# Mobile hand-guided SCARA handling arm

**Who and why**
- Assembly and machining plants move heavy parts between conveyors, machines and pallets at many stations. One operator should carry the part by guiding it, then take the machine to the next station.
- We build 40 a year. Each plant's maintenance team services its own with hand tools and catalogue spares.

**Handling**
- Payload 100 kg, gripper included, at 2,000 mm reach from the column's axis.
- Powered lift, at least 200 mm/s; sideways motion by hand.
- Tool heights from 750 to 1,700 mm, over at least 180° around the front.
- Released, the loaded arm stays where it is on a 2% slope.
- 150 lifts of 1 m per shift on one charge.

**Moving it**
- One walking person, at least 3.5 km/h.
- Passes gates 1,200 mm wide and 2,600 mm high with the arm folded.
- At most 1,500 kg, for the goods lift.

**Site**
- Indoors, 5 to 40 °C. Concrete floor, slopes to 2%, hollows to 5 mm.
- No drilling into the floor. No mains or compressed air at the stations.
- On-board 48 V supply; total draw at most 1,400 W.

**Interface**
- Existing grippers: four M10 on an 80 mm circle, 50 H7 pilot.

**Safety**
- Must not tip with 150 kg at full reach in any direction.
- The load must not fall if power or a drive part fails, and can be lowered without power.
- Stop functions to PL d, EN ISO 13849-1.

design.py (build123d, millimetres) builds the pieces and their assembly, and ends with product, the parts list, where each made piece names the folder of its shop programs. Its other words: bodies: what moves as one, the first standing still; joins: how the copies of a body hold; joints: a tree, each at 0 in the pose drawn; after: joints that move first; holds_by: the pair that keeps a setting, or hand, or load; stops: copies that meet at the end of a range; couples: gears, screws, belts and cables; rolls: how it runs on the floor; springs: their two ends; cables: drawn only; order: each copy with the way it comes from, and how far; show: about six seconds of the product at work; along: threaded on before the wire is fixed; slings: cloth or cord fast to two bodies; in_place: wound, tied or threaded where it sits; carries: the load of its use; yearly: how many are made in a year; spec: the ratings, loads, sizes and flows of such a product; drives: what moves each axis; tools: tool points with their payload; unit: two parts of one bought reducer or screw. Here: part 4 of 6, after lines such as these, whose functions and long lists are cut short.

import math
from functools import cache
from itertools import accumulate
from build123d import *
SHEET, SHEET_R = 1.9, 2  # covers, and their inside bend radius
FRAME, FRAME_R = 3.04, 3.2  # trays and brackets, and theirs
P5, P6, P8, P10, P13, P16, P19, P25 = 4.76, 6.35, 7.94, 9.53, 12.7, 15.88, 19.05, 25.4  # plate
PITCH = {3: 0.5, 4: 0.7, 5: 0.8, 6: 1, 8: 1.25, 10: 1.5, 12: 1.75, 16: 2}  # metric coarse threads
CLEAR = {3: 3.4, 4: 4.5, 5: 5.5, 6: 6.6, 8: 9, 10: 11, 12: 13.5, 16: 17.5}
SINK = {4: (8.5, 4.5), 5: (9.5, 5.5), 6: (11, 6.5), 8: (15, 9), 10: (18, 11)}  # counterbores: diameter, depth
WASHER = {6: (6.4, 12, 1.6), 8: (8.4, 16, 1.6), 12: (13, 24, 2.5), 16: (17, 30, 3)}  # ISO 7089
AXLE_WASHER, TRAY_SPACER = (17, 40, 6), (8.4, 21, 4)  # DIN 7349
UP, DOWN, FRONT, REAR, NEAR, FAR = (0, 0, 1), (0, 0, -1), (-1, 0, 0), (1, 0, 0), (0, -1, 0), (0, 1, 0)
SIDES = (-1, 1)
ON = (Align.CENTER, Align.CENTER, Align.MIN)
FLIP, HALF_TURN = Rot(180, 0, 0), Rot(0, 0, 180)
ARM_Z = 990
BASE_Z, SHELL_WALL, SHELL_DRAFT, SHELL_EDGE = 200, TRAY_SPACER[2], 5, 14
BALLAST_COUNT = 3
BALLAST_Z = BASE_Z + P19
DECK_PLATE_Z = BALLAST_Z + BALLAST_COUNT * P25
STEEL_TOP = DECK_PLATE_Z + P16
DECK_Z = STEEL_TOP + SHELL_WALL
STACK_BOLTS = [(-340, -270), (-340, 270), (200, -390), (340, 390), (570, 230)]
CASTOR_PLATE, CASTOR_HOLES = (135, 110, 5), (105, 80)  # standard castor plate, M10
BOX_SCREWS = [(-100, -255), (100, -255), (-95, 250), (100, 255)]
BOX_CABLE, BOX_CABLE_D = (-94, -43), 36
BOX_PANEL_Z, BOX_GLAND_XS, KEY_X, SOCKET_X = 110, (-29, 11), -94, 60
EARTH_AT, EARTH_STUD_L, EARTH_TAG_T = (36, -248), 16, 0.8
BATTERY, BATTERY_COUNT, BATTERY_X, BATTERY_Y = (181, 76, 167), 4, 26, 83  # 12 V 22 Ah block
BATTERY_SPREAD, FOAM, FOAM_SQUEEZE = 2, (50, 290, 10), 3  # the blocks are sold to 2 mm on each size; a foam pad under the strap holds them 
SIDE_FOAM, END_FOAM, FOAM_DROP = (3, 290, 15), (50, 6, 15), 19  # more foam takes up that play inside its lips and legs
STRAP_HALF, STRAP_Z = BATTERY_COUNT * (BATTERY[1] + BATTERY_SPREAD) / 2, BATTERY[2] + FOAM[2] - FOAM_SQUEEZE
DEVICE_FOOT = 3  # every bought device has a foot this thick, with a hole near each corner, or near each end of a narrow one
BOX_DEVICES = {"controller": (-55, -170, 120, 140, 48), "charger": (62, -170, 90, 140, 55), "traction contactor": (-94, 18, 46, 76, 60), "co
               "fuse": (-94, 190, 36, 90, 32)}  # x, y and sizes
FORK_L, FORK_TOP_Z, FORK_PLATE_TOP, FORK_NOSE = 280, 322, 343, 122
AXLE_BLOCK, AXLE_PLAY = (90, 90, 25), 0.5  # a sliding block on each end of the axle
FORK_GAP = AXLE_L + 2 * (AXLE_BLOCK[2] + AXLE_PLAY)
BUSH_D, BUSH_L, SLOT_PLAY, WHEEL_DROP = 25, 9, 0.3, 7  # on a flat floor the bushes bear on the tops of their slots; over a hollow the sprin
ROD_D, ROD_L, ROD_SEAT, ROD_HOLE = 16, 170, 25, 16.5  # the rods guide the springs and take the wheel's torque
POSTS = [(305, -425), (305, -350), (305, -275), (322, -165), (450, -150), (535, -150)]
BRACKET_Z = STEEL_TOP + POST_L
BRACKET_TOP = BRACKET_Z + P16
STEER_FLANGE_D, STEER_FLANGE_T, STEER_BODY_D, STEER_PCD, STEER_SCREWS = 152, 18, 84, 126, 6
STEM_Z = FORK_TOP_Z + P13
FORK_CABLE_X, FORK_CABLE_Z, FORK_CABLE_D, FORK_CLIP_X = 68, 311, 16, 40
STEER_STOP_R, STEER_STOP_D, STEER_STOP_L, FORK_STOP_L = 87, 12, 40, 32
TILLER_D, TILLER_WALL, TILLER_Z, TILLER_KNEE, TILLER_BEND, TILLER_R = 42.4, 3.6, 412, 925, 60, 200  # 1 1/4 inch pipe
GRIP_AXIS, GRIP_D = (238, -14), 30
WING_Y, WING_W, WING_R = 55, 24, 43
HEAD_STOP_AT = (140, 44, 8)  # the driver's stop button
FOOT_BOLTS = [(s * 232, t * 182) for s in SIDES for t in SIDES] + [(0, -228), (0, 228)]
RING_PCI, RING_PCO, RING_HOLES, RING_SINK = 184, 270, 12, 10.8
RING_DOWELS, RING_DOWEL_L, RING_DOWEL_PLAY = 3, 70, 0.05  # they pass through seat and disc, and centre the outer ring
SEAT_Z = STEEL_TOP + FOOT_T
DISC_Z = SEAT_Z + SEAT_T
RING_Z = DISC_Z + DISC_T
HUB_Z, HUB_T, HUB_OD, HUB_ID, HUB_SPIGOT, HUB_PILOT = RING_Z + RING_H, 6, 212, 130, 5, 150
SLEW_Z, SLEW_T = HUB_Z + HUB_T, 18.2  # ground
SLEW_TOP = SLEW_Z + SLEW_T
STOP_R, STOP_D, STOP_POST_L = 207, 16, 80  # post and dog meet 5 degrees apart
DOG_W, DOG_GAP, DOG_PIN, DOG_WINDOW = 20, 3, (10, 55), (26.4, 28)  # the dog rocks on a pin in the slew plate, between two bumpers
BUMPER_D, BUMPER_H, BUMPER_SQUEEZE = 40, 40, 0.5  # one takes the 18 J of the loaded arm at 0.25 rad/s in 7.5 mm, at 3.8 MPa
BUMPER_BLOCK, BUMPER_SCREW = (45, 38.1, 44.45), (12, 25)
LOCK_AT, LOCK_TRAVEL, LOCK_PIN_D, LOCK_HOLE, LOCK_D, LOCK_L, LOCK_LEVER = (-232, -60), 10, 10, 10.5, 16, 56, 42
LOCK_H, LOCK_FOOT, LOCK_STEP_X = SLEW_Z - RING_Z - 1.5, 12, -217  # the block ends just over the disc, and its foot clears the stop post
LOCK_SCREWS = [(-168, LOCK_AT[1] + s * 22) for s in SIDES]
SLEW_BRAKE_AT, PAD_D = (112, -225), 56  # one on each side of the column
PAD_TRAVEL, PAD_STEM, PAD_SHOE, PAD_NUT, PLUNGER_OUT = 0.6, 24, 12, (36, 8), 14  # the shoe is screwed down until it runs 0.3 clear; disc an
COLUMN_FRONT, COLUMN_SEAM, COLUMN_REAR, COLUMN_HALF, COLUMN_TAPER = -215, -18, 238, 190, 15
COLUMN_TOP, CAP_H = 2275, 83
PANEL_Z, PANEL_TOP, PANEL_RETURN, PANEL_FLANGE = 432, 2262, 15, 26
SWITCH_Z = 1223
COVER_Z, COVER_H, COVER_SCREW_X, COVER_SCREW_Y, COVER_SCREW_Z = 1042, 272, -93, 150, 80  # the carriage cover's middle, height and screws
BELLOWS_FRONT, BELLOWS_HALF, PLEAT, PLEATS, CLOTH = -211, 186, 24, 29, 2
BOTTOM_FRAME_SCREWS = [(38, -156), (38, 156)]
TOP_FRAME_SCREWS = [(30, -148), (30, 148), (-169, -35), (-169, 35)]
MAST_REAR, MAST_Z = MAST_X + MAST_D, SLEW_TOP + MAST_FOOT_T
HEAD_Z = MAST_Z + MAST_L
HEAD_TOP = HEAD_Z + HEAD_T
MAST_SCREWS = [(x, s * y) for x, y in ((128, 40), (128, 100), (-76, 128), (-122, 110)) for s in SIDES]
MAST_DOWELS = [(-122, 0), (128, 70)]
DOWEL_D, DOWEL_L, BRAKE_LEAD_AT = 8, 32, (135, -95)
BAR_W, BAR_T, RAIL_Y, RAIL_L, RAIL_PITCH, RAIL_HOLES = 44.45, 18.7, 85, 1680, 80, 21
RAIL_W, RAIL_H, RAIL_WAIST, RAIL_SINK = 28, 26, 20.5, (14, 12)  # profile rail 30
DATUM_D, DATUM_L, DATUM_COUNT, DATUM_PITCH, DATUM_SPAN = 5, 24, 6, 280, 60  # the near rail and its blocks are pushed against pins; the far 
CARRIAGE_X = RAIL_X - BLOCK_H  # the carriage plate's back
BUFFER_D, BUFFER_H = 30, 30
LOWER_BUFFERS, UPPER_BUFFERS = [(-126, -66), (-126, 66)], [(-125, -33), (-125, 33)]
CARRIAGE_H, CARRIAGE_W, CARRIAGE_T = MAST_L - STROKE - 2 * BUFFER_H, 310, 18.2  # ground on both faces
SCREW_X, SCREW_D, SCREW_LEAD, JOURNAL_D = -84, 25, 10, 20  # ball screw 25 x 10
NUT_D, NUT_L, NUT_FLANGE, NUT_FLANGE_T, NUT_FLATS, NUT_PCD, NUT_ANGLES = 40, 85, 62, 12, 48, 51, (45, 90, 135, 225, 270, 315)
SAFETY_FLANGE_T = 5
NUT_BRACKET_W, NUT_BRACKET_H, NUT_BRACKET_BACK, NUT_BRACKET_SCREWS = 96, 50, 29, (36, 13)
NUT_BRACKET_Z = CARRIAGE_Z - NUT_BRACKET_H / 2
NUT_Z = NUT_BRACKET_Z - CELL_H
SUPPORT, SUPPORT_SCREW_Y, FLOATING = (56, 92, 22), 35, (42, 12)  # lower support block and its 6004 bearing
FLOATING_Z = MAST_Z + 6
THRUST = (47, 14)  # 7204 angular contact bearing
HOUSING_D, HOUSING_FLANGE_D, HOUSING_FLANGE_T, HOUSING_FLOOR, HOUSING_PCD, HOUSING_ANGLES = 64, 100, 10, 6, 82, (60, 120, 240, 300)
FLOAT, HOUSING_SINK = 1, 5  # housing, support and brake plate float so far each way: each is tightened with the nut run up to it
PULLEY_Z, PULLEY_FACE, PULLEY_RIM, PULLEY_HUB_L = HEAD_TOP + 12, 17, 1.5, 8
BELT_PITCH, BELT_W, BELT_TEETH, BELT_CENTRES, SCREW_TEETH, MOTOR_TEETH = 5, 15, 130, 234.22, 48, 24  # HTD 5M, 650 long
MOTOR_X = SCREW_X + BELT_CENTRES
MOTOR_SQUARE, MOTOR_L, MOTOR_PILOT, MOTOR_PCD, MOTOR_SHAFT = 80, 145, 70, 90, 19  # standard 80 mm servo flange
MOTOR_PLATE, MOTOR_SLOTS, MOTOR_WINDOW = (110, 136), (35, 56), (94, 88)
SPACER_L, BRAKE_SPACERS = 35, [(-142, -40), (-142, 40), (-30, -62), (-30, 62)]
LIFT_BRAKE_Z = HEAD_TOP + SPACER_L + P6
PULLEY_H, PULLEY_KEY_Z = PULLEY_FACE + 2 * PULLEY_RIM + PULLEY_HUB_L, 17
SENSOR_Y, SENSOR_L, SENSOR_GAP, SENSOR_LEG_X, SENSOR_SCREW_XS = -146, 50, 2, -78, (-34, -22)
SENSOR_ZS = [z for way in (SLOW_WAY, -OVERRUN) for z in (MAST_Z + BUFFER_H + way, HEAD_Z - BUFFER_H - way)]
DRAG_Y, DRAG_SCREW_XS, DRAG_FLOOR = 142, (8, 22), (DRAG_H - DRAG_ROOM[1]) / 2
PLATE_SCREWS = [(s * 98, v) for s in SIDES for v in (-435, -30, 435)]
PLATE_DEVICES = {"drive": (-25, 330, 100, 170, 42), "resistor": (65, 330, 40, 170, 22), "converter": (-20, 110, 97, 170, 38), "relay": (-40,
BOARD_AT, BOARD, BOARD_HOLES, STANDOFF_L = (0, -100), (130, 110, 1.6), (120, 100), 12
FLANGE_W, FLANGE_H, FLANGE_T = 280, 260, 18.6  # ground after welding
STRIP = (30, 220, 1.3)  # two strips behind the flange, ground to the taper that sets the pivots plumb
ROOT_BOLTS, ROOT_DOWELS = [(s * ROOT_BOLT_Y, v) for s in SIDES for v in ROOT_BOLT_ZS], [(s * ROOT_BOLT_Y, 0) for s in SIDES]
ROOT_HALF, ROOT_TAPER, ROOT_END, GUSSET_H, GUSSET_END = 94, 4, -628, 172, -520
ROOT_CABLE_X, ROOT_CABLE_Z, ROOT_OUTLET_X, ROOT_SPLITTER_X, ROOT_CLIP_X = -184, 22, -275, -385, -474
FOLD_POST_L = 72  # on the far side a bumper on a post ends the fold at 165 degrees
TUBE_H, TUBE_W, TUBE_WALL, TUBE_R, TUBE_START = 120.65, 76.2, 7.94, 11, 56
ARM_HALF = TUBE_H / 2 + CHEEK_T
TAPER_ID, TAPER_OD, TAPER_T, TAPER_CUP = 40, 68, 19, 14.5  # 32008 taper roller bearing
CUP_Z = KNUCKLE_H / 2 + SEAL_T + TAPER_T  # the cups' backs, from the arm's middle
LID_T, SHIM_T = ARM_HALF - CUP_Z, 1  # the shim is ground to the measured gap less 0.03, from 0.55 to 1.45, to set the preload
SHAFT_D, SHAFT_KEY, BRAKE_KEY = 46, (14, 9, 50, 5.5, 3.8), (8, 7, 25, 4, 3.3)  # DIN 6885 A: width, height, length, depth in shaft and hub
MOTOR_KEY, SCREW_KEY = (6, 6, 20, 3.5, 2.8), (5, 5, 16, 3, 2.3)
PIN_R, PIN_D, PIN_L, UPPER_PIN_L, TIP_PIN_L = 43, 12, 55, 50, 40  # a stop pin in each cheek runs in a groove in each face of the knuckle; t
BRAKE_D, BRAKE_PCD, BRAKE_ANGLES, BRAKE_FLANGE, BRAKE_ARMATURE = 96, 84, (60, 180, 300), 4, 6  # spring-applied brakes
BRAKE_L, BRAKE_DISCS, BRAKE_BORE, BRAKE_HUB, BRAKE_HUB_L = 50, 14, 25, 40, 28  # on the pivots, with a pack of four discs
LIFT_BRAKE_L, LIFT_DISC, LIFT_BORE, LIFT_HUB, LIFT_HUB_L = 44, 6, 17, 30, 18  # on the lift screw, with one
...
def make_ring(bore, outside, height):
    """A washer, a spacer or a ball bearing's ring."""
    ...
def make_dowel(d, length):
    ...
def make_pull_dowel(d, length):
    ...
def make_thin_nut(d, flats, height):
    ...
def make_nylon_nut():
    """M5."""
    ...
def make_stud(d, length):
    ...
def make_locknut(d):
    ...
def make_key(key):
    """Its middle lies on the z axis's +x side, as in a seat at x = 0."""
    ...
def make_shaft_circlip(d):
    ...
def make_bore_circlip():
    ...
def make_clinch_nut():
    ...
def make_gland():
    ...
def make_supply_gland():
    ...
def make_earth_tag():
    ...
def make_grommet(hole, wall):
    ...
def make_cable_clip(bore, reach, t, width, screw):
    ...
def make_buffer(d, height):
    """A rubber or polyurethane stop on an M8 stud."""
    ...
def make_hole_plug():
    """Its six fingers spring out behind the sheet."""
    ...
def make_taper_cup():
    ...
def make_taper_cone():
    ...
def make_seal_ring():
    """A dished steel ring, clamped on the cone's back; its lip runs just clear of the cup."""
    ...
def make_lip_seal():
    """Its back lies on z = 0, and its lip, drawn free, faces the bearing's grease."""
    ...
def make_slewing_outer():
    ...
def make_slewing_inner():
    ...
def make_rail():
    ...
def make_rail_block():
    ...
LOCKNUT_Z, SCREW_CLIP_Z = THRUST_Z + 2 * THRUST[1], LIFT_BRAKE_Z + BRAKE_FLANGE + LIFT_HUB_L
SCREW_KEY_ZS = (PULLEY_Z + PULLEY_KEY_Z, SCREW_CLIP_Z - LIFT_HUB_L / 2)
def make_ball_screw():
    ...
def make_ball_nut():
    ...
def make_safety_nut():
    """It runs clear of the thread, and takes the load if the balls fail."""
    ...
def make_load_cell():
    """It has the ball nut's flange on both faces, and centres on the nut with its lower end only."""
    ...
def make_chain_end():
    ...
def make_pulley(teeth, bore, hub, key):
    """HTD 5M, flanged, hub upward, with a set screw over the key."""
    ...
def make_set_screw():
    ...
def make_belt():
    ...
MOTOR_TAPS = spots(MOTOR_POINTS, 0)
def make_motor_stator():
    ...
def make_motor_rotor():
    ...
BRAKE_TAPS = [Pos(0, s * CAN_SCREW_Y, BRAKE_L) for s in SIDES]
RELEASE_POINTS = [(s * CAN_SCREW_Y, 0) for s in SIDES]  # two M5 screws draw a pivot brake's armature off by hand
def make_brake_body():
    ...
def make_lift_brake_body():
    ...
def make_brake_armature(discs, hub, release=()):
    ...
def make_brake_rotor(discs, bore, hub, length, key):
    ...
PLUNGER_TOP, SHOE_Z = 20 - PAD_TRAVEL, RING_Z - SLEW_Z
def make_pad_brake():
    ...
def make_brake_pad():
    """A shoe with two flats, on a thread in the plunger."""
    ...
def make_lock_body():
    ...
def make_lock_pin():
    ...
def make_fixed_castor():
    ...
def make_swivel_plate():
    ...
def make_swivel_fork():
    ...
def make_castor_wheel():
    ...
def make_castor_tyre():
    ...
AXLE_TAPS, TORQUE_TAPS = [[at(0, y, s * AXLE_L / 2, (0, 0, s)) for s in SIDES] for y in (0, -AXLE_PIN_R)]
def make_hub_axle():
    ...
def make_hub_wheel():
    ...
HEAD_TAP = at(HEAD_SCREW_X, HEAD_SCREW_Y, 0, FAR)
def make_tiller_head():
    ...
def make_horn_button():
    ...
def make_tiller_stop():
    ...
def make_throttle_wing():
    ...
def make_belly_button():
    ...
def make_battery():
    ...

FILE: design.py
def make_device(x, y, w, l, h):
    """A housing on its foot, with cooling ribs and a recessed row of terminals."""
    a, b = (w / 2, l / 2 - 12) if l > w else (w / 2 - 12, l / 2)
    with BuildPart() as device:
        Box(w, l, DEVICE_FOOT, align=ON)
        Box(2 * a, 2 * b, h, align=ON)
        block((-a, a), (-b, 12 - b), (h / 2, h), Mode.SUBTRACT)
        if min(w, l) > 50:
            with Locations((0, 6, h)):
                with GridLocations(12, 1, int(w // 12) - 1, 1):
                    Box(5, 2 * b - 30, 8, mode=Mode.SUBTRACT)
        drill(spots(device_holes(0, 0, w, l, h), DEVICE_FOOT), CLEAR[3], DEVICE_FOOT)
    return device.part


def make_key_switch():
    with BuildPart() as switch:
        turn(rod((20, -45, -14), (22, -14, 0), (29, 0, 9)))
        extrude(outline([(-4, 9), (4, 9), (11, 34, 6), (-11, 34, 6)], Plane.XZ), amount=1.5, both=True)
    return switch.part


def make_charging_socket():
    with BuildPart() as socket:
        turn(rod((18, -24, -14), (22, -14, 0), (30, 0, 4)))
        drill([Pos(0, 0, 4)], 17, 12)
    return socket.part


def make_main_switch():
    with BuildPart() as switch:
        turn(rod((20, -50, -14), (22, -14, 0), (46, 0, 12)))
        extrude(outline([(-22, 12), (22, 12), (20, 34, 5), (-20, 34, 5)], Plane.YZ), amount=6, both=True)
    return switch.part


def make_stop_body():
    with BuildPart() as body:
        turn(rod((15, -32, -10), (16, -10, 0), (20, 0, 6), (11, 6, 14)))
    return body.part


def make_stop_head():
    with BuildPart() as head:
        turn([(0, 14), (7, 14), (12, 18), (12, 27, 5), (0, 29)])
    return head.part


def make_lamp():
    with BuildPart() as lamp:
        turn([(0, -16), (4, -16), (4, 0), (5, 0), (5, 1.5), (3, 1.5), (3, 4, 2), (0, 4)])
    return lamp.part


def make_sensor(d, length):
    with BuildPart() as sensor:
        turn(rod((d, -length, 0)))
    return sensor.part


def make_panel_socket():
    with BuildPart() as socket:
        turn(rod((16, -9, 0)))
        hexagon(19, 0, 4)
        drill([Pos(0, 0, 4)], 12, 9)
    return socket.part


def make_plug():
    with BuildPart() as plug:
        turn(rod((12, -3, 4), (16, 4, 16), (14, 16, PLUG_L)))
    return plug.part


def make_splitter():
    l, w, h = SPLITTER
    with BuildPart() as box:
        with BuildSketch():
            RectangleRounded(l, w, 4)
        extrude(amount=h / 2)
        Box(l, SPLITTER_BODY, h, align=ON)
        drill([Pos(0, s * SPLITTER_SCREW_Y, h / 2) for s in SIDES], CLEAR[4], h / 2)
    return box.part


TERMINAL_TAPS = [Pos(s * TERMINAL_SCREW_X, 0, 0) for s in SIDES]


def make_junction_terminals():
    """Two rows of spring clamps on a base, which lies on z = 0."""
    l, w, h = TERMINALS
    with BuildPart() as strip:
        block((-l / 2, l / 2), (-w / 2, w / 2), (-h, 0))
        drill([at((k - 3.5) * 5, s * 13, -h, DOWN) for k in range(8) for s in SIDES], 2.5, 6)
        drill(TERMINAL_TAPS, 4, 7)
    return strip.part


GRIP_TAPS = [at(s * GRIP_SCREW_X, 0, 0, DOWN) for s in SIDES]


def make_grip():
    """The sensing grip: pressed up or down it drives the lift, and its trigger frees the brakes."""
    top, lean, depth, _ = GRIP_ROWS[-1]
    l, w, h = GRIP_TOP
    with BuildPart() as grip:
        for rows in (GRIP_FOOT, GRIP_ROWS):
            for z, x, a, b in rows:
                with BuildSketch(Plane.XY.offset(z)):
                    with Locations((x, 0)):
                        RectangleRounded(2 * a, 2 * b, 0.7 * b)
            loft(ruled=rows is GRIP_FOOT)
        drill([at(x, w, z, FAR) for x, z in GRIP_FINGERS], 2 * FINGER_R, 2 * w)
        with BuildSketch(Plane.XY.offset(top)):
            with Locations((lean - depth - 1 + l / 2, 0)):
                RectangleRounded(l, w, 11)
        extrude(amount=h)
        extrude(outline([(15, 120), (29, 124, 3), (25, 143, 20), (30, 166, 4), (15, 172)], Plane.XZ), amount=8, both=True)  # trigger
        extrude(outline([(-9, 125, 4), (9, 125, 4), (9, 165, 4), (-9, 165, 4)], Plane.XZ), amount=19, both=True)  # rocker
        drill(GRIP_TAPS, 5, 13)
    return grip.part


def make_magnet():
    with BuildPart() as magnet:
        turn(ring(CLEAR[8], MAGNET_D, 0, MAGNET_L))
        turn(ring(MAGNET_D - 10, MAGNET_D - 6, MAGNET_L - 1, MAGNET_L), Mode.SUBTRACT)
        drill([Pos(0, 0, MAGNET_L)], *SINK[8])
    return magnet.part


SPRING_PLUNGER_D = 10  # thread, M
SPRING_PLUNGER_L = 22  # body length, without the nose
SPRING_PLUNGER_NOSE = 4  # pin diameter
SPRING_PLUNGER_S = 3  # stroke; the nose stands out as far
SPRING_PLUNGER_SLOT = 0  # screwdriver slot's width; 0 with a hexagon socket
SPRING_PLUNGER_HEX = 3  # hexagon socket across flats; 0 with a slot
SPRING_PLUNGER_DEEP = 3  # depth of the slot or socket


def make_spring_plunger_body():
    lip = 0.15 * SPRING_PLUNGER_D
    with BuildPart() as body:
        with Locations((0, 0, -SPRING_PLUNGER_L / 2)):
            Cylinder(SPRING_PLUNGER_D / 2, SPRING_PLUNGER_L)
        chamfer(body.edges().filter_by(GeomType.CIRCLE), 0.1 * SPRING_PLUNGER_D)
        with Locations((0, 0, -lip / 2)):
            Cylinder(SPRING_PLUNGER_NOSE / 2 + 0.05, lip, mode=Mode.SUBTRACT)
        with Locations((0, 0, -lip - 0.35 * SPRING_PLUNGER_L)):
            Cylinder(SPRING_PLUNGER_NOSE / 2 + 0.08 * SPRING_PLUNGER_D, 0.7 * SPRING_PLUNGER_L, mode=Mode.SUBTRACT)  # room for the spring
        if SPRING_PLUNGER_SLOT:
            with Locations((0, 0, SPRING_PLUNGER_DEEP / 2 - SPRING_PLUNGER_L)):
                Box(2 * SPRING_PLUNGER_D, SPRING_PLUNGER_SLOT, SPRING_PLUNGER_DEEP, mode=Mode.SUBTRACT)
        else:
            with BuildSketch(Plane.XY.offset(-SPRING_PLUNGER_L)):
                RegularPolygon(SPRING_PLUNGER_HEX / 2, 6, major_radius=False)
            extrude(amount=SPRING_PLUNGER_DEEP, mode=Mode.SUBTRACT)
    return body.part


def make_spring_plunger_pin():
    lip = 0.15 * SPRING_PLUNGER_D
    with BuildPart() as pin:
        with Locations((0, 0, (SPRING_PLUNGER_S - lip) / 2)):
            Cylinder(SPRING_PLUNGER_NOSE / 2, SPRING_PLUNGER_S + lip)
        fillet(pin.edges().filter_by(GeomType.CIRCLE).sort_by(Axis.Z)[-1], 0.42 * SPRING_PLUNGER_NOSE)
        with Locations((0, 0, -lip - 0.1 * SPRING_PLUNGER_D - 0.01)):
            Cylinder(SPRING_PLUNGER_NOSE / 2 + 0.07 * SPRING_PLUNGER_D, 0.2 * SPRING_PLUNGER_D + 0.02)  # the collar, stops under the lip
    return pin.part


# ================================================================ bellows
def make_bellows(height, first, last, power):
    """A U of pleats, which the cloth's own weight packs closer toward the bottom."""
    shares = [first + (last - first) * (k / (PLEATS - 1)) ** power for k in range(PLEATS) for half in range(2)]
    folds = [(PLEAT * (k % 2), height * z / sum(shares)) for k, z in enumerate(accumulate(shares, initial=0))]

    def pleated(inset):
        with BuildPart() as solid:
            extrude(outline([*[(BELLOWS_FRONT + inset + d, z) for d, z in folds], (COLUMN_SEAM, height), (COLUMN_SEAM, 0)], Plane.XZ), amount=COLUMN_HALF, both=True)
            side = [(BELLOWS_HALF - inset - d, z) for d, z in folds]
            extrude(outline([*side, *[(-y, z) for y, z in side[::-1]]], Plane.YZ), amount=-COLUMN_FRONT, both=True, mode=Mode.INTERSECT)
        return solid.part

    inner = PLEAT + CLOTH
    with BuildPart() as bellows:
        add(pleated(0))
        add(pleated(CLOTH), mode=Mode.SUBTRACT)
        for z in (0, height - 1):  # the end flanges
            extrude(outline(mirrored([(BELLOWS_FRONT, BELLOWS_HALF), (COLUMN_SEAM, BELLOWS_HALF), (COLUMN_SEAM, BELLOWS_HALF - inner), (BELLOWS_FRONT + inner, BELLOWS_HALF - inner)]), Plane.XY.offset(z)), amount=1)
    return bellows.part


# ================================================================ screws: standard, thread, length and places; all go in with medium thread locker
def on_each(frames, places):
    return [frame * place for frame in frames for place in places]


FOOT_SEATS, POST_SEATS = spots(FOOT_BOLTS, SEAT_Z), spots(POSTS, BRACKET_TOP)
BUSH_SEATS, AXLE_SEATS = out(AXLE_ENDS, AXLE_BLOCK[2]), out(AXLE_ENDS, AXLE_BLOCK[2] + BUSH_L)
HOUSING_SEATS, SPACER_SEATS = spots(HOUSING_POINTS, HEAD_TOP + HOUSING_FLANGE_T - HOUSING_SINK), spots(BRAKE_SPACERS, LIFT_BRAKE_Z)
MOTOR_SEATS = spots(corners(*MOTOR_SLOTS, (MOTOR_X, 0)), HEAD_TOP + P6)
SENSORS = [at(CARRIAGE_X + SENSOR_GAP, SENSOR_Y, z, FRONT) for z in SENSOR_ZS]
SLEW_SENSOR = at(*SECTOR_SENSOR, RING_Z + P5 + SENSOR_GAP, DOWN)
PLUNGER = LATCH_BLOCK * at(0, PARK_GROOVE[0] / 2 + SPRING_PLUNGER_S, LATCH_PLUNGER_Z, NEAR)
PARK_SENSOR = LATCH_BLOCK * at(0, -LATCH_BORE / 2, PARK_SENSOR_Z, FAR)
TERMINAL_STRIP = JUNCTION_BOX * Pos(TERMINALS_X, 0, JUNCTION[2] - JUNCTION_WALL)
GLANDS = [*[BOX * BOX_PANEL[x] for x in BOX_GLAND_XS], *on_each([STEER * Pos(0, 0, TILLER_Z)], TILLER_GLANDS), Pos(*BRAKE_LEAD_AT, HEAD_TOP), CONTROL_GLAND]
GROMMETS = [ROOT * at(ROOT_OUTLET_X, 0, -TUBE_H / 2, DOWN), OUTER * at(OUTLET_X, 0, -TUBE_H / 2, DOWN), on_root(ROOT_CABLE_X, ROOT_CABLE_Z, 1)]
SCREWS = {
    "Stack screw": ("ISO4762", 12, 110, spots(STACK_BOLTS, BASE_Z, DOWN)),
    "Castor screw": ("ISO4762", 10, 20, spots(CASTOR_BOLTS, BASE_Z - CASTOR_PLATE[2], DOWN)),
    "Foot bolt": ("ISO4017", 16, 140, out(FOOT_SEATS, WASHER[16][2])),
    "Bracket bolt": ("ISO4017", 12, 90, out(POST_SEATS, WASHER[12][2])),
    "Tray screw": ("ISO4762", 8, 20, on_each([BOX], spots(BOX_SCREWS, FRAME))),
    "Strap screw": ("ISO4017", 5, 8, on_each([BOX], spots(STRAP_POINTS, 2 * FRAME))),
    "Traction device screw": ("ISO4762", 3, 6, on_each([BOX], spots(BOX_DEVICE_POINTS, FRAME + DEVICE_FOOT))),
    "Lid screw": ("ISO7380", 5, 8, on_each([BOX], BOX_LID_SCREWS)),
    "Steering housing screw": ("ISO4762", 8, 30, on_each([STEER], spots(STEER_POINTS, BRACKET_TOP + STEER_FLANGE_T))),
    "Stem screw": ("ISO4762", 8, 22, on_each([STEER], spots(STEM_POINTS, FORK_TOP_Z, DOWN))),
    "Axle bolt": ("ISO4017", 16, 65, out(AXLE_SEATS, AXLE_WASHER[2])),
    "Torque screw": ("ISO4762", 8, 25, out(on_each([AXLE], TORQUE_TAPS), AXLE_BLOCK[2] - SINK[8][1])),
    "Tiller screw": ("ISO7380", 8, 12, on_each([STEER * Pos(0, 0, TILLER_Z)], TILLER_SCREWS)),
    "Tiller head screw": ("ISO4762", 8, 55, [TILLER_HEAD * HEAD_TAP]),
    "Outer ring screw": ("ISO4762", 10, 70, spots(OUTER_POINTS, HUB_Z - RING_SINK)),
    "Inner ring screw": ("ISO4762", 10, 45, spots(INNER_POINTS, RING_Z + RING_SINK, DOWN)),
    "Lock bracket screw": ("ISO4762", 10, 25, spots(LOCK_SCREWS, SLEW_Z - LOCK_FOOT, DOWN)),
    "Brake bracket screw": ("ISO4762", 6, 25, spots(BRACKET_POINTS, SLEW_Z - P13, DOWN)),
    "Sector cam screw": ("ISO10642", 5, 10, on_each([SECTOR_CAM], spots(SECTOR_POINTS, P5))),
    "Bumper block screw": ("ISO4762", 10, 60, on_each(BUMPER_BLOCKS, spots(BUMPER_POINTS, BUMPER_BLOCK[2]))),
    "Mast screw": ("ISO4762", 12, 30, spots(MAST_SCREWS, MAST_Z)),
    "Rail screw": ("ISO4762", 8, 30, on_each(RAILS, [Pos(x, 0, RAIL_H - RAIL_SINK[1]) for x in RAIL_HOLE_XS])),
    "Block screw": ("ISO4762", 8, 20, on_each([CARRIAGE], spots(BLOCK_POINTS, CARRIAGE_T - SINK[8][1]))),
    "Nut bracket screw": ("ISO4762", 10, 25, on_each([CARRIAGE], spots(corners(*NUT_BRACKET_SCREWS), CARRIAGE_T - SINK[10][1]))),
    "Ball nut screw": ("ISO4762", 6, 25, on_each([Pos(SCREW_X, 0, NUT_Z)], spots(NUT_POINTS, -NUT_FLANGE_T - SAFETY_FLANGE_T, DOWN))),
    "Load cell screw": ("ISO4762", 6, 60, on_each([Pos(SCREW_X, 0, NUT_BRACKET_Z)], spots(NUT_POINTS, NUT_BRACKET_H))),
    "Support screw": ("ISO4762", 8, 25, spots([(SCREW_X, s * SUPPORT_SCREW_Y) for s in SIDES], MAST_Z + SUPPORT[2] - SINK[8][1])),
    "Thrust housing screw": ("ISO7380", 6, 20, out(HOUSING_SEATS, WASHER[6][2])),
    "Motor screw": ("ISO4762", 6, 16, on_each([Pos(MOTOR_X, 0, HEAD_TOP + P6)], MOTOR_TAPS)),
    "Motor plate screw": ("ISO4762", 8, 20, out(MOTOR_SEATS, WASHER[8][2])),
    "Brake plate screw": ("ISO4762", 8, 55, out(SPACER_SEATS, WASHER[8][2])),

    "Lift brake screw": ("ISO4762", 5, 45, on_each([LIFT_BRAKE], spots(BRAKE_POINTS, LIFT_BRAKE_L - SINK[5][1]))),
    "Brake screw": ("ISO4762", 5, 55, on_each(CANS, spots(BRAKE_POINTS, BRAKE_L - SINK[5][1]))),
    "Can screw": ("ISO4762", 4, 10, on_each(CANS, out(BRAKE_TAPS, CAN_SEAT - BRAKE_L))),
    "Sensor bracket screw": ("ISO4762", 5, 10, out(SENSOR_SCREWS, FRAME)),
    "Chain guide screw": ("ISO4762", 5, 10, out(GUIDE_SCREWS, FRAME)),
    "Chain screw": ("ISO7380", 4, 8, out(DRAG_SCREWS, DRAG_FLOOR)),
    "Electrical plate screw": ("ISO4762", 6, 12, on_each([ELECTRICS], spots(PLATE_SCREWS, P5))),
    "Lift device screw": ("ISO4762", 3, 6, on_each([ELECTRICS], spots(PLATE_DEVICE_POINTS, P5 + DEVICE_FOOT))),
    "Board screw": ("ISO4762", 3, 6, on_each([ELECTRICS], spots(BOARD_POINTS, STANDOFF_L + BOARD[2]))),
    "Bottom frame screw": ("ISO4762", 6, 12, spots(BOTTOM_FRAME_SCREWS, SLEW_TOP + FRAME)),
    "Top frame screw": ("ISO4762", 6, 12, spots(TOP_FRAME_SCREWS, HEAD_TOP + FRAME)),
    "Carriage frame screw": ("ISO4762", 6, 12, TRAY_SCREWS),
    "Panel screw": ("ISO7380", 5, 10, PANEL_SCREWS[-1] + PANEL_SCREWS[1]),
    "Rear cover screw": ("ISO7380", 5, 10, DOOR_SCREWS),
    "Cap screw": ("ISO7380", 5, 8, CAP_SCREWS),
    "Carriage cover screw": ("ISO7380", 5, 8, COVER_SCREWS),
    "Root screw": ("ISO4762", 12, 35, on_each([FLANGE], spots(ROOT_BOLTS, FLANGE_T))),
    "Nose screw": ("ISO7380", 5, 10, out(NOSE_SCREWS[-1] + NOSE_SCREWS[1], SHEET)),
    "Shroud screw": ("ISO7380", 6, 10, out(SHROUD_SCREWS[-1] + SHROUD_SCREWS[1], SHEET)),
    "Bearing cover screw": ("ISO10642", 5, 20, on_each(FORKS, spots(LID_POINTS, ARM_HALF))),
    "Tube cap screw": ("ISO7380", 5, 16, on_each(FORKS[1:], END_CAP_SCREWS)),
    "Latch screw": ("ISO4762", 6, 22, [LATCH_BLOCK * Pos(s * LATCH_SCREW_X, 0, LATCH_SEAT) for s in SIDES]),
    "Magnet screw": ("ISO4762", 8, 45, out([MAGNET_POST], MAGNET_POST_L + MAGNET_L - SINK[8][1])),
    "Striker screw": ("ISO10642", 5, 30, on_each([STRIKER_PLATE], STRIKER_SEATS)),
    "Handle screw": ("ISO4762", 6, 12, [HANDLE * Pos(0, s * HANDLE_SCREW_Y, HANDLE_FOOT[2] - SINK[6][1]) for s in SIDES]),
    "Grip screw": ("ISO10642", 5, 20, on_each([HANDLE], GRIP_TAPS)),
    "Hatch screw": ("ISO7380", 4, 8, on_each([OUTER], spots([(HATCH_X + s * HATCH_SCREW_X, 0) for s in SIDES], TUBE_H / 2 + SHEET))),
    "Junction box screw": ("ISO4762", 5, 25, [JUNCTION_BOX * Pos(x, 0, JUNCTION[2] - SINK[5][1]) for x in JUNCTION_SCREW_XS]),
    "Clip screw": ("ISO7380", 5, 8, out(CLIP_SCREWS, CLIP_T)),
    "Lead clip screw": ("ISO7380", 4, 8, [clip * Pos(LEAD_CLIP[1], 0, LEAD_CLIP[2]) for clip in LEAD_CLIPS]),
    "Splitter screw": ("ISO4762", 4, 16, out(SPLITTER_SCREWS, SPLITTER[2] / 2)),
    "Terminal screw": ("ISO7380", 4, 8, out(on_each([TERMINAL_STRIP], TERMINAL_TAPS), JUNCTION_WALL)),
}


def screws(name):
    standard, d, length, places = SCREWS[name]
    return [place * make_screw(standard, d, length) for place in places]


def key_place(radius, z, key):
    return Pos(radius - key[3], 0, z)


if __name__ == "__main__":
    ballast, post, battery, bar, lug, sensor_bracket, tray = (make_ballast_plate(), make_bracket_post(), make_battery(), make_rail_bar(), make_cover_lug(), make_sensor_bracket(),
                                                              make_carriage_frame())
    castor, castor_wheel, tyre, wing, gland, rail, runner = make_fixed_castor(), make_castor_wheel(), make_castor_tyre(), make_throttle_wing(), make_gland(), make_rail(), make_rail_block()
    cup, cone, seal, shaft, cover, can = make_taper_cup(), make_taper_cone(), make_seal_ring(), make_pivot_shaft(), make_bearing_cover(), make_brake_can()
    brake, armature, rotor = make_brake_body(), make_brake_armature(BRAKE_DISCS, BRAKE_HUB, RELEASE_POINTS), make_brake_rotor(BRAKE_DISCS, BRAKE_BORE, BRAKE_HUB, BRAKE_HUB_L, BRAKE_KEY)
    shaft_key, brake_key, screw_key, lip_seal, strip = make_key(SHAFT_KEY), make_key(BRAKE_KEY), make_key(SCREW_KEY), make_lip_seal(), make_levelling_strip()
    axle_block, bush, spring, brake_bracket, pad_brake, pad = make_axle_block(), make_axle_bush(), make_wheel_spring(), make_brake_bracket(), make_pad_brake(), make_brake_pad()
    stop_body, stop_head, lead_clip, cushion, bumper_block = make_stop_body(), make_stop_head(), make_cable_clip(*LEAD_CLIP, 4), make_stop_cushion(), make_bumper_block()
    root_side, upper, lower, tube_cap, knuckle = make_root_side(), make_upper_cheek(), make_lower_cheek(), make_tube_cap(), make_knuckle()
    buffer, bumper, sensor, clinch_nut = make_buffer(BUFFER_D, BUFFER_H), make_buffer(BUMPER_D, BUMPER_H), make_sensor(12, SENSOR_L), make_clinch_nut()
    clip, splitter, lamp, grommet = make_cable_clip(CLIP_BORE, CLIP_REACH, CLIP_T, 12, 5), make_splitter(), make_lamp(), make_grommet(GROMMET_HOLE, TUBE_WALL)
    assembly = Compound(children=[
        Pos(0, 0, LOWER_BELLOWS_Z) * make_bellows(COVER_Z - COVER_H / 2 - LOWER_BELLOWS_Z, 7, 34, 1.9),  # Lower bellows-1
        Pos(0, 0, UPPER_BELLOWS_Z) * make_bellows(HEAD_TOP - UPPER_BELLOWS_Z, 22, 47, 1),  # Upper bellows-1

        Pos(0, 0, BASE_Z) * make_chassis_plate(),  # Chassis plate-1
        *[Pos(0, 0, BALLAST_Z + k * P25) * ballast for k in range(BALLAST_COUNT)],  # Ballast plate
        Pos(0, 0, DECK_PLATE_Z) * make_deck_plate(),  # Deck plate-1
        *screws("Stack screw"),  # Stack screw
        Pos(0, 0, DECK_Z) * make_base_shell(),  # Base shell-1
        *[place * castor for place in CASTORS],  # Fixed castor bracket
        *[place * castor_wheel for place in CASTOR_AXLES[:2]],  # Fixed castor wheel
        *[place * tyre for place in CASTOR_AXLES[:2]],  # Fixed castor tyre
        SWIVEL * make_swivel_plate(),  # Swivel castor plate-1
        SWIVEL * make_swivel_fork(),  # Swivel castor fork-1
        CASTOR_AXLES[2] * castor_wheel,  # Swivel castor wheel-1
        CASTOR_AXLES[2] * tyre,  # Swivel castor tyre-1
        *screws("Castor screw"),  # Castor screw

        *[place * make_ring(*TRAY_SPACER) for place in spots(BOX_POINTS, STEEL_TOP)],  # Tray spacer
        BOX * make_battery_tray(),  # Battery tray-1
        BOX * Pos(*EARTH_AT, 0) * make_stud(5, EARTH_STUD_L),  # Earth stud-1
        BOX * Pos(*EARTH_AT, FRAME) * make_earth_tag(),  # Earth tag-1
        BOX * Pos(*EARTH_AT, FRAME + EARTH_TAG_T) * make_nylon_nut(),  # Earth nut-1
        BOX * Pos(*BOX_CABLE, FRAME) * make_grommet(BOX_CABLE_D, FRAME),  # Tray grommet-1
        *screws("Tray screw"),  # Tray screw
        *[BOX * Pos(BATTERY_X, BATTERY_Y + (k - (BATTERY_COUNT - 1) / 2) * BATTERY[1], FRAME) * battery for k in range(BATTERY_COUNT)],  # Battery
        BOX * Pos(BATTERY_X, BATTERY_Y, FRAME) * make_battery_strap(),  # Battery strap-1
        BOX * Pos(BATTERY_X, BATTERY_Y, FRAME + STRAP_Z - FOAM[2]) * make_foam_pad(FOAM),  # Battery pad-1
        *[BOX * Pos(BATTERY_X + s * ((BATTERY[0] - SIDE_FOAM[0]) / 2 + BATTERY_SPREAD), BATTERY_Y, FRAME + BATTERY[2] - FOAM_DROP) * make_foam_pad(SIDE_FOAM) for s in SIDES],  # Battery side pad
        *[BOX * Pos(BATTERY_X, BATTERY_Y + s * (STRAP_HALF - END_FOAM[1] / 2), FRAME + BATTERY[2] - FOAM_DROP) * make_foam_pad(END_FOAM) for s in SIDES],  # Battery end pad
        *screws("Strap screw"),  # Strap screw
        BOX * Pos(*BOX_DEVICES["controller"][:2], FRAME) * make_device(*BOX_DEVICES["controller"]),  # Traction controller-1
        BOX * Pos(*BOX_DEVICES["charger"][:2], FRAME) * make_device(*BOX_DEVICES["charger"]),  # Charger-1
        BOX * Pos(*BOX_DEVICES["contactor"][:2], FRAME) * make_device(*BOX_DEVICES["contactor"]),  # Main contactor-1
        BOX * Pos(*BOX_DEVICES["traction contactor"][:2], FRAME) * make_device(*BOX_DEVICES["traction contactor"]),  # Traction contactor-1
        BOX * Pos(*BOX_DEVICES["fuse"][:2], FRAME) * make_device(*BOX_DEVICES["fuse"]),  # Main fuse-1
        *screws("Traction device screw"),  # Traction device screw
        *[place * gland for place in GLANDS],  # Cable gland
        *[BOX * BOX_PANEL[x] * Pos(0, 0, -FRAME) * FLIP * make_thin_nut(16, 22, 4) for x in BOX_GLAND_XS],  # Gland nut
        BOX * BOX_PANEL[KEY_X] * make_key_switch(),  # Key switch-1
        BOX * BOX_PANEL[SOCKET_X] * make_charging_socket(),  # Charging socket-1
        *[place * FLIP * make_thin_nut(22, 27, 4) for place in (*out([BOX * BOX_PANEL[KEY_X], BOX * BOX_PANEL[SOCKET_X]], -FRAME), DOOR * Pos(0, SWITCH_Z, 0))],  # Panel nut
        BOX * make_battery_lid(),  # Battery lid-1
        *screws("Lid screw"),  # Lid screw

        *[place * post for place in spots(POSTS, STEEL_TOP)],  # Bracket post
        Pos(0, 0, BRACKET_Z) * make_drive_bracket(),  # Drive bracket-1
        *[place * make_ring(*WASHER[12]) for place in POST_SEATS],  # Bracket washer
        *screws("Bracket bolt"),  # Bracket bolt
        *[place * make_dowel(STEER_STOP_D, STEER_STOP_L) for place in spots(STEER_STOPS, BRACKET_TOP, DOWN)],  # Steering stop pin
        STEER * Pos(0, 0, BRACKET_TOP) * make_steering_housing(),  # Steering housing-1
        *screws("Steering housing screw"),  # Steering housing screw
        STEER * Pos(0, 0, STEM_Z) * make_steering_stem(),  # Steering stem-1
        STEER * Pos(0, 0, STEM_Z + STEM_NUT) * make_locknut(TAPER_ID),  # Steering locknut-1
        STEER * Pos(0, 0, FORK_TOP_Z) * make_fork_top(),  # Fork top-1
        STEER * Pos(STEER_STOP_R, 0, FORK_TOP_Z) * make_dowel(STEER_STOP_D, FORK_STOP_L),  # Fork stop pin-1
        *screws("Stem screw"),  # Stem screw
        AXLE * Pos(0, 0, FORK_GAP / 2) * make_near_fork_plate(),  # Near fork plate-1
        AXLE * Pos(0, 0, -FORK_GAP / 2 - P8) * make_far_fork_plate(),  # Far fork plate-1
        STEER * at(FORK_CABLE_X, FORK_GAP / 2 + P8, FORK_CABLE_Z, FAR) * make_grommet(FORK_CABLE_D, P8),  # Fork grommet-1
        AXLE * make_hub_axle(),  # Hub drive stator-1
        AXLE * make_hub_wheel(),  # Hub drive wheel-1
        *[place * axle_block for place in AXLE_ENDS],  # Axle block
        *[place * make_dowel(ROD_D, ROD_L) for place in out(SPRING_SEATS, -ROD_SEAT)],  # Spring rod
        *[place * spring for place in SPRING_SEATS],  # Wheel spring
        *[place * bush for place in BUSH_SEATS],  # Axle bush
        *[place * make_ring(*AXLE_WASHER) for place in AXLE_SEATS],  # Axle washer
        *screws("Axle bolt"),  # Axle bolt
        *screws("Torque screw"),  # Torque screw
        STEER * Pos(0, 0, TILLER_Z) * make_tiller_tube(),  # Tiller tube-1
        *screws("Tiller screw"),  # Tiller screw
        TILLER_HEAD * make_tiller_head(),  # Tiller head-1
        *[TILLER_HEAD * Pos(GRIP_AXIS[0], s * (WING_Y + WING_W / 2), GRIP_AXIS[1]) * wing for s in SIDES],  # Throttle wing
        TILLER_HEAD * make_belly_button(),  # Belly button-1
        TILLER_HEAD * make_horn_button(),  # Horn button-1
        TILLER_HEAD * at(*HEAD_STOP_AT, FAR) * make_tiller_stop(),  # Tiller stop button-1
        *screws("Tiller head screw"),  # Tiller head screw

        Pos(0, 0, STEEL_TOP) * make_foot_plate(),  # Foot plate-1
        *[place * make_ring(*WASHER[16]) for place in FOOT_SEATS],  # Foot washer
        *screws("Foot bolt"),  # Foot bolt
        *[place * make_dowel(DOWEL_D, RING_DOWEL_L) for place in spots(RING_DOWEL_POINTS, STEEL_TOP)],  # Ring dowel
        Pos(0, 0, SEAT_Z) * make_ring_seat(),  # Ring seat-1
        Pos(0, 0, DISC_Z) * make_slew_disc(),  # Slew disc-1
        SECTOR_CAM * make_sector_cam(),  # Sector cam-1
        *screws("Sector cam screw"),  # Sector cam screw
        Pos(0, 0, RING_Z) * make_slewing_outer(),  # Slewing ring outer-1
        Pos(0, 0, RING_Z) * make_slewing_inner(),  # Slewing ring inner-1
        *screws("Outer ring screw"),  # Outer ring screw
        Pos(-STOP_R, 0, STEEL_TOP) * make_dowel(STOP_D, STOP_POST_L),  # Stop post-1
        Pos(0, 0, HUB_Z) * make_slew_hub(),  # Slew hub-1
        Pos(0, 0, SLEW_Z) * make_slew_plate(),  # Slew plate-1
        *screws("Inner ring screw"),  # Inner ring screw
        STOP_DOG * make_stop_dog(),  # Stop dog-1
        DOG_PIN_SEAT * FLIP * make_dowel(*DOG_PIN),  # Dog pin-1
        *[place * bumper_block for place in BUMPER_BLOCKS],  # Bumper block
        *screws("Bumper block screw"),  # Bumper block screw
        *[place * bumper for place in (*on_each(BUMPER_BLOCKS, [BUMPER_SEAT]), FOLD_POST * Pos(0, 0, FOLD_POST_L))],  # Bumper
        SLEW_SENSOR * sensor,  # Slew sensor-1
        Pos(0, 0, SLEW_Z) * make_lock_bracket(),  # Lock bracket-1
        *screws("Lock bracket screw"),  # Lock bracket screw
        *[place * brake_bracket for place in (Pos(0, 0, SLEW_Z - P13), Pos(0, 0, SLEW_Z) * FLIP)],  # Brake bracket
        *screws("Brake bracket screw"),  # Brake bracket screw
        Pos(*LOCK_AT, SLEW_Z - LOCK_H) * make_lock_body(),  # Travel lock body-1
        Pos(*LOCK_AT, SLEW_Z - LOCK_H) * make_lock_pin(),  # Travel lock pin-1
        Pos(*LOCK_AT, SLEW_Z) * make_thin_nut(LOCK_D, 24, 8),  # Travel lock nut-1
        *[place * pad_brake for place in SLEW_BRAKES],  # Slew brake body
        *[place * make_ring(PAD_STEM, PAD_D, PLUNGER_OUT + PLUNGER_TOP) for place in out(SLEW_BRAKES, -PLUNGER_OUT)],  # Slew brake plunger
        *[place * make_thin_nut(PAD_STEM, *PAD_NUT) for place in out(SLEW_BRAKES, -PLUNGER_OUT - PAD_NUT[1])],  # Slew brake locknut
        *[place * pad for place in out(SLEW_BRAKES, SHOE_Z)],  # Slew brake pad

        *[place * make_dowel(DOWEL_D, DOWEL_L) for place in out([*spots(MAST_DOWELS, SLEW_TOP), *on_each([FLANGE], spots(ROOT_DOWELS, 0))], -DOWEL_L / 2)],  # Dowel
        Pos(0, 0, SLEW_TOP) * make_mast_foot(),  # Mast foot-1
        MAST * make_mast_tube(),  # Mast tube-1
        *[place * bar for place in RAIL_BARS],  # Rail bar
        *[place * lug for place in LUGS],  # Cover lug
        Pos(0, 0, HEAD_Z) * make_head_plate(),  # Head plate-1
        *screws("Mast screw"),  # Mast screw
        MAST_GLAND * make_supply_gland(),  # Supply gland-1
        *[place * make_dowel(DATUM_D, DATUM_L) for place in (*on_each(RAILS[:1], spots(RAIL_DATUMS, -BAR_T)), *on_each([CARRIAGE], spots(BLOCK_DATUMS, CARRIAGE_T, DOWN)))],  # Datum pin
        *[place * rail for place in RAILS],  # Rail
        *screws("Rail screw"),  # Rail screw
        *[place * runner for place in BLOCKS],  # Rail block
        *[place * buffer for place in (*spots(LOWER_BUFFERS, MAST_Z), *spots(UPPER_BUFFERS, HEAD_Z, DOWN))],  # Lift buffer
        Pos(SCREW_X, 0, MAST_Z) * make_screw_support(),  # Screw support-1
        *screws("Support screw"),  # Support screw
        SCREW * make_ball_screw(),  # Ball screw-1
        Pos(SCREW_X, 0, NUT_Z) * make_ball_nut(),  # Ball nut-1
        Pos(SCREW_X, 0, NUT_Z - NUT_FLANGE_T) * make_safety_nut(),  # Safety nut-1
        Pos(SCREW_X, 0, NUT_Z) * make_load_cell(),  # Load cell-1
        Pos(SCREW_X, 0, NUT_BRACKET_Z) * make_nut_bracket(),  # Nut bracket-1
        *screws("Load cell screw"),  # Load cell screw
        *screws("Ball nut screw"),  # Ball nut screw
        Pos(SCREW_X, 0, FLOATING_Z) * make_ring(27.2, *FLOATING),  # Floating bearing outer-1
        SCREW * Pos(0, 0, FLOATING_Z) * make_ring(JOURNAL_D, 27, FLOATING[1]),  # Floating bearing inner-1
        SCREW * Pos(0, 0, FLOATING_Z) * FLIP * make_shaft_circlip(JOURNAL_D),  # Floating bearing circlip-1
        Pos(SCREW_X, 0, HEAD_TOP) * make_thrust_housing(),  # Thrust housing-1
        *[Pos(SCREW_X, 0, 0) * place * make_ring(31.2, *THRUST) for place in THRUSTS],  # Thrust bearing outer
        *[SCREW * place * make_ring(JOURNAL_D, 31, THRUST[1]) for place in THRUSTS],  # Thrust bearing inner
        Pos(SCREW_X, 0, LOCKNUT_Z) * make_bore_circlip(),  # Thrust housing circlip-1
        SCREW * Pos(0, 0, LOCKNUT_Z) * make_locknut(JOURNAL_D),  # Screw locknut-1
        *[place * make_ring(*WASHER[6]) for place in HOUSING_SEATS],  # Thrust housing washer
        *screws("Thrust housing screw"),  # Thrust housing screw
        SCREW * Pos(0, 0, PULLEY_Z) * make_pulley(SCREW_TEETH, LIFT_BORE, 40, SCREW_KEY),  # Screw pulley-1
        Pos(MOTOR_X, 0, HEAD_TOP) * make_motor_plate(),  # Motor plate-1

        Pos(MOTOR_X, 0, HEAD_TOP) * make_motor_stator(),  # Lift motor stator-1
        ROTOR * Pos(0, 0, HEAD_TOP) * make_motor_rotor(),  # Lift motor rotor-1
        *screws("Motor screw"),  # Motor screw
        ROTOR * key_place(MOTOR_SHAFT / 2, PULLEY_Z + PULLEY_KEY_Z, MOTOR_KEY) * make_key(MOTOR_KEY),  # Motor key-1
        ROTOR * Pos(0, 0, PULLEY_Z) * make_pulley(MOTOR_TEETH, MOTOR_SHAFT, 36, MOTOR_KEY),  # Motor pulley-1
        *[frame * at(r - key[3] + key[1] + 5, 0, PULLEY_Z + PULLEY_H - PULLEY_HUB_L / 2, REAR) * make_set_screw() for frame, r, key in ((SCREW, LIFT_BORE / 2, SCREW_KEY), (ROTOR, MOTOR_SHAFT / 2, MOTOR_KEY))],  # Set screw
        *[place * make_ring(*WASHER[8]) for place in MOTOR_SEATS],  # Motor plate washer
        *screws("Motor plate screw"),  # Motor plate screw
        Pos(SCREW_X, 0, PULLEY_Z + PULLEY_RIM + (PULLEY_FACE - BELT_W) / 2) * make_belt(),  # Belt-1
        *[place * make_ring(8.4, 16, SPACER_L) for place in spots(BRAKE_SPACERS, HEAD_TOP)],  # Brake spacer
        LIFT_BRAKE * Pos(0, 0, -P6) * make_brake_plate(),  # Brake plate-1
        *[place * make_ring(*WASHER[8]) for place in SPACER_SEATS],  # Brake plate washer
        *screws("Brake plate screw"),  # Brake plate screw
        *[SCREW * key_place(LIFT_BORE / 2, z, SCREW_KEY) * screw_key for z in SCREW_KEY_ZS],  # Hub key
        LIFT_BRAKE * make_lift_brake_body(),  # Lift brake body-1
        LIFT_BRAKE * make_brake_armature(LIFT_DISC, LIFT_HUB),  # Lift brake armature-1
        LIFT_ROTOR * make_brake_rotor(LIFT_DISC, LIFT_BORE, LIFT_HUB, LIFT_HUB_L, SCREW_KEY),  # Lift brake rotor-1
        LIFT_ROTOR * Pos(0, 0, BRAKE_FLANGE + LIFT_HUB_L) * make_shaft_circlip(LIFT_BORE),  # Lift brake circlip-1
        *screws("Lift brake screw"),  # Lift brake screw
        *[Pos(0, 0, z) * sensor_bracket for z in SENSOR_ZS],  # Sensor bracket
        *screws("Sensor bracket screw"),  # Sensor bracket screw
        *[place * sensor for place in SENSORS[:2]],  # Limit sensor
        *[place * sensor for place in SENSORS[2:]],  # Final limit sensor
        *[place * make_thin_nut(12, 18, 6) for place in (*[at(SENSOR_LEG_X, SENSOR_Y, z, FRONT) for z in SENSOR_ZS], at(*SECTOR_SENSOR, SLEW_Z, DOWN))],  # Sensor nut
        make_chain_guide(),  # Chain guide-1
        *screws("Chain guide screw"),  # Chain guide screw
        *[place * make_chain_end() for place in CHAIN_ENDS],  # Energy chain end
        *screws("Chain screw"),  # Chain screw

        ELECTRICS * make_electrical_plate(),  # Electrical plate-1
        *screws("Electrical plate screw"),  # Electrical plate screw
        ELECTRICS * Pos(*PLATE_DEVICES["drive"][:2], P5) * make_device(*PLATE_DEVICES["drive"]),  # Servo drive-1
        ELECTRICS * Pos(*PLATE_DEVICES["resistor"][:2], P5) * make_device(*PLATE_DEVICES["resistor"]),  # Braking resistor-1
        ELECTRICS * Pos(*PLATE_DEVICES["converter"][:2], P5) * make_device(*PLATE_DEVICES["converter"]),  # Converter-1
        ELECTRICS * Pos(*PLATE_DEVICES["relay"][:2], P5) * make_device(*PLATE_DEVICES["relay"]),  # Safety relay-1
        ELECTRICS * Pos(*PLATE_DEVICES["terminals"][:2], P5) * make_device(*PLATE_DEVICES["terminals"]),  # Terminal block-1
        *screws("Lift device screw"),  # Lift device screw
        *[ELECTRICS * place * make_ring(3, 4.2, STANDOFF_L) for place in spots(BOARD_POINTS, 0)],  # Standoff
        ELECTRICS * Pos(*BOARD_AT, STANDOFF_L) * make_control_board(),  # Control board-1
        *screws("Board screw"),  # Board screw

        Pos(0, 0, SLEW_TOP) * make_bottom_frame(),  # Bottom frame-1
        *screws("Bottom frame screw"),  # Bottom frame screw
        Pos(0, 0, HEAD_TOP) * make_top_frame(),  # Top frame-1
        *screws("Top frame screw"),  # Top frame screw
        Pos(0, 0, PANEL_Z) * make_near_panel(),  # Near panel-1
        Pos(0, 0, PANEL_Z) * make_far_panel(),  # Far panel-1
        *[place * clinch_nut for places in CLINCH_NUTS.values() for place in places],  # Clinch nut
        *screws("Panel screw"),  # Panel screw
        DOOR * make_rear_cover(),  # Rear cover-1
        DOOR * Pos(0, SWITCH_Z, SHEET) * make_main_switch(),  # Main switch-1
        *screws("Rear cover screw"),  # Rear cover screw
        Pos(0, 0, COLUMN_TOP) * make_top_cap(),  # Top cap-1
        Pos(SCREW_X, 0, COLUMN_TOP) * make_hole_plug(),  # Cap plug-1
        *screws("Cap screw"),  # Cap screw

        CARRIAGE * make_carriage_plate(),  # Carriage plate-1
        *screws("Block screw"),  # Block screw
        *screws("Nut bracket screw"),  # Nut bracket screw
        *[place * tray for place in TRAYS],  # Carriage frame
        *screws("Carriage frame screw"),  # Carriage frame screw
        Pos(0, 0, COVER_Z) * make_carriage_cover(),  # Carriage cover-1
        *screws("Carriage cover screw"),  # Carriage cover screw
        *[FLANGE * place * strip for place in spots(ROOT_DOWELS, -STRIP[2])],  # Levelling strip
        FLANGE * make_root_flange(),  # Root flange-1
        *screws("Root screw"),  # Root screw
        *[place * root_side for place in ROOT_SIDES],  # Root side
        ROOT * Pos(0, 0, TUBE_H / 2 - P8) * make_root_top(),  # Root top-1
        ROOT * Pos(0, 0, -TUBE_H / 2) * make_root_bottom(),  # Root bottom-1
        facing_front(ROOT_END + 1, ARM_Z) * make_root_end(),  # Root end-1
        FORKS[0] * Pos(0, 0, TUBE_H / 2) * make_upper_root_cheek(),  # Upper root cheek-1
        FORKS[0] * Pos(0, 0, -TUBE_H / 2) * make_lower_root_cheek(),  # Lower root cheek-1
        ROOT * make_root_nose(),  # Root nose-1
        *screws("Nose screw"),  # Nose screw
        ROOT * make_near_shroud(),  # Near shroud-1
        ROOT * make_far_shroud(),  # Far shroud-1
        *screws("Shroud screw"),  # Shroud screw
        PARKING_PIN * make_parking_pin(),  # Parking pin-1
        FOLD_POST * make_fold_post(),  # Fold post-1

        MIDDLE * make_middle_tube(),  # Middle tube-1
        OUTER * make_outer_tube(),  # Outer tube-1
        *[fork * Pos(0, 0, TUBE_H / 2) * upper for fork in FORKS[1:]],  # Upper cheek
        *[fork * Pos(0, 0, -TUBE_H / 2) * lower for fork in FORKS[1:]],  # Lower cheek
        *[fork * Pos(TUBE_START, 0, 0) * tube_cap for fork in FORKS[1:]],  # Tube cap
        *screws("Tube cap screw"),  # Tube cap screw
        *[place * knuckle for place in (INNER_KNUCKLE, OUTER_KNUCKLE)],  # Knuckle
        TIP * make_tip_housing(),  # Tip housing-1
        *[lobe * shaft for lobe in LOBES],  # Pivot shaft
        *[lobe * key_place(SHAFT_D / 2, 0, SHAFT_KEY) * shaft_key for lobe in LOBES],  # Knuckle key
        *[lobe * key_place(BRAKE_BORE / 2, BRAKE_KEY_Z, BRAKE_KEY) * brake_key for lobe in LOBES],  # Brake key
        *[place * cup for place in CUPS],  # Bearing cup
        *[place * cone for place in CONES],  # Bearing cone
        *[place * seal for place in CONES],  # Seal ring
        *[fork * Pos(0, 0, CUP_Z - SHIM_T) * make_preload_shim() for fork in FORKS],  # Preload shim
        *[fork * Pos(0, 0, CUP_Z) * cover for fork in FORKS],  # Bearing cover
        *screws("Bearing cover screw"),  # Bearing cover screw
        *[fork * Pos(PIN_R, 0, -ARM_HALF) * make_pull_dowel(PIN_D, PIN_L) for fork in FORKS[:-1]],  # Pivot stop pin
        *[fork * Pos(PIN_R, 0, CUP_Z - SHIM_T) * FLIP * make_pull_dowel(PIN_D, UPPER_PIN_L) for fork in FORKS[:-1]],  # Upper stop pin
        FORKS[-1] * Pos(PIN_R, 0, -ARM_HALF) * make_pull_dowel(PIN_D, TIP_PIN_L),  # Tip stop pin-1
        *[place * cushion for places in CUSHIONS for place in places],  # Stop cushion
        *[fork * Pos(0, 0, -ARM_HALF) * lip_seal for fork in FORKS],  # Lip seal
        *[place * brake for place in BRAKES],  # Brake body
        *[place * armature for place in BRAKES],  # Brake armature
        *[place * rotor for place in ROTORS],  # Brake rotor
        *[place * Pos(0, 0, BRAKE_FLANGE + BRAKE_HUB_L) * make_shaft_circlip(BRAKE_BORE) for place in ROTORS],  # Brake circlip
        *screws("Brake screw"),  # Brake screw
        *[place * can for place in CANS],  # Brake can
        *screws("Can screw"),  # Can screw

        LATCH_BLOCK * make_latch_block(),  # Latch block-1
        PLUNGER * make_spring_plunger_body(),  # Latch plunger body-1
        PLUNGER * make_spring_plunger_pin(),  # Latch plunger pin-1
        *screws("Latch screw"),  # Latch screw
        PARK_SENSOR * make_sensor(PARK_SENSOR_D, PARK_SENSOR_L),  # Parking sensor-1
        FOLD_SENSOR * make_sensor(PARK_SENSOR_D, PARK_SENSOR_L),  # Fold sensor-1
        *[place * make_thin_nut(PARK_SENSOR_D, 13, 4) for place in (LATCH_BLOCK * at(0, -LATCH[1] / 2, PARK_SENSOR_Z, NEAR), STRIKER_PLATE * FLIP)],  # Parking sensor nut
        MAGNET_POST * make_magnet_post(),  # Magnet post-1
        MAGNET_POST * Pos(0, 0, MAGNET_POST_L) * make_magnet(),  # Parking magnet-1
        *screws("Magnet screw"),  # Magnet screw
        STRIKER_PLATE * make_striker_plate(),  # Striker plate-1
        *screws("Striker screw"),  # Striker screw
        HANDLE * make_handle_foot(),  # Handle foot-1
        HANDLE * Pos(0, 0, HANDLE_FOOT[2]) * make_grip(),  # Sensing grip-1
        *screws("Grip screw"),  # Grip screw
        *screws("Handle screw"),  # Handle screw
        OUTER * Pos(HATCH_X, 0, TUBE_H / 2) * make_hatch_plate(),  # Hatch plate-1
        *[place * stop_body for place in STOP_BUTTONS],  # Stop button body
        *[place * stop_head for place in STOP_BUTTONS],  # Stop button head
        *[place * make_thin_nut(16, 19, 4) for place in behind(STOP_BUTTONS, SHEET)],  # Stop button nut
        *screws("Hatch screw"),  # Hatch screw
        *[OUTER * place * lamp for place in LAMPS],  # Lamp
        JUNCTION_BOX * make_junction_box(),  # Junction box-1
        JUNCTION_BOX * Pos(JUNCTION_SOCKET_X, 0, JUNCTION[2]) * make_panel_socket(),  # Handle socket-1
        JUNCTION_BOX * Pos(JUNCTION_SOCKET_X, 0, JUNCTION[2] - JUNCTION_WALL) * FLIP * make_thin_nut(16, 19, 3),  # Socket nut-1
        JUNCTION_BOX * Pos(JUNCTION_SOCKET_X, 0, JUNCTION[2]) * make_plug(),  # Handle plug-1
        TERMINAL_STRIP * make_junction_terminals(),  # Junction terminals-1
        *screws("Terminal screw"),  # Terminal screw
        *screws("Junction box screw"),  # Junction box screw
        *[place * grommet for place in GROMMETS],  # Grommet
        JUNCTION_BOX * Pos(TERMINALS_X, 0, 0) * make_grommet(HARNESS_HOLE, TUBE_WALL),  # Harness grommet-1
        *[place * clip for place in CABLE_CLIPS],  # Cable clip
        *screws("Clip screw"),  # Clip screw
        *[place * lead_clip for place in LEAD_CLIPS],  # Lead clip
        *screws("Lead clip screw"),  # Lead clip screw
        *[place * splitter for place in SPLITTERS],  # Splitter
        *screws("Splitter screw"),  # Splitter screw
    ])


# ================================================================ the product's lists
STEEL, BLACK, BLUE, ZINC = "mild steel S235", "#19191c paint", "#1e41d2 paint", "zinc steel"


def made(name, material=STEEL, finish=BLACK, **more):
    return {name: {"folder": name.lower().replace(" ", "_"), "material": material, "finish": finish, **more}}


def bought(name, sold_as, material, finish, grams, **more):
    return {name: {"bought": sold_as, "material": material, "finish": finish, "grams": grams, **more}}


def point(place):
    return [round(v, 3) for v in place.position]


def way(place, local=UP):
    return [round(v, 6) for v in (place * Pos(local)).position - place.position]


def threads(places, d, depth, pitch=None, male=False):
    return [{"male": male, "d": d, "pitch": pitch or PITCH[d], "from": point(place), "to": point(place * Pos(0, 0, -depth))} for place in places]


def stud(d, depth, pitch=None, start=0):
    return threads([Pos(0, 0, start)], d, depth, pitch, male=True)


def nut(d, height, pitch):
    return threads([Pos(0, 0, height)], d, height, pitch)


def copies(name, count=None, first=1):
    """The names of so many copies; of a screw, all of them."""
    count = count or (len(SCREWS[name][3]) if name in SCREWS else 1)
    return [f"{name}-{k}" for k in range(first, first + count)]


def one_each(*names):
    return [copy for name in names for copy in copies(name)]
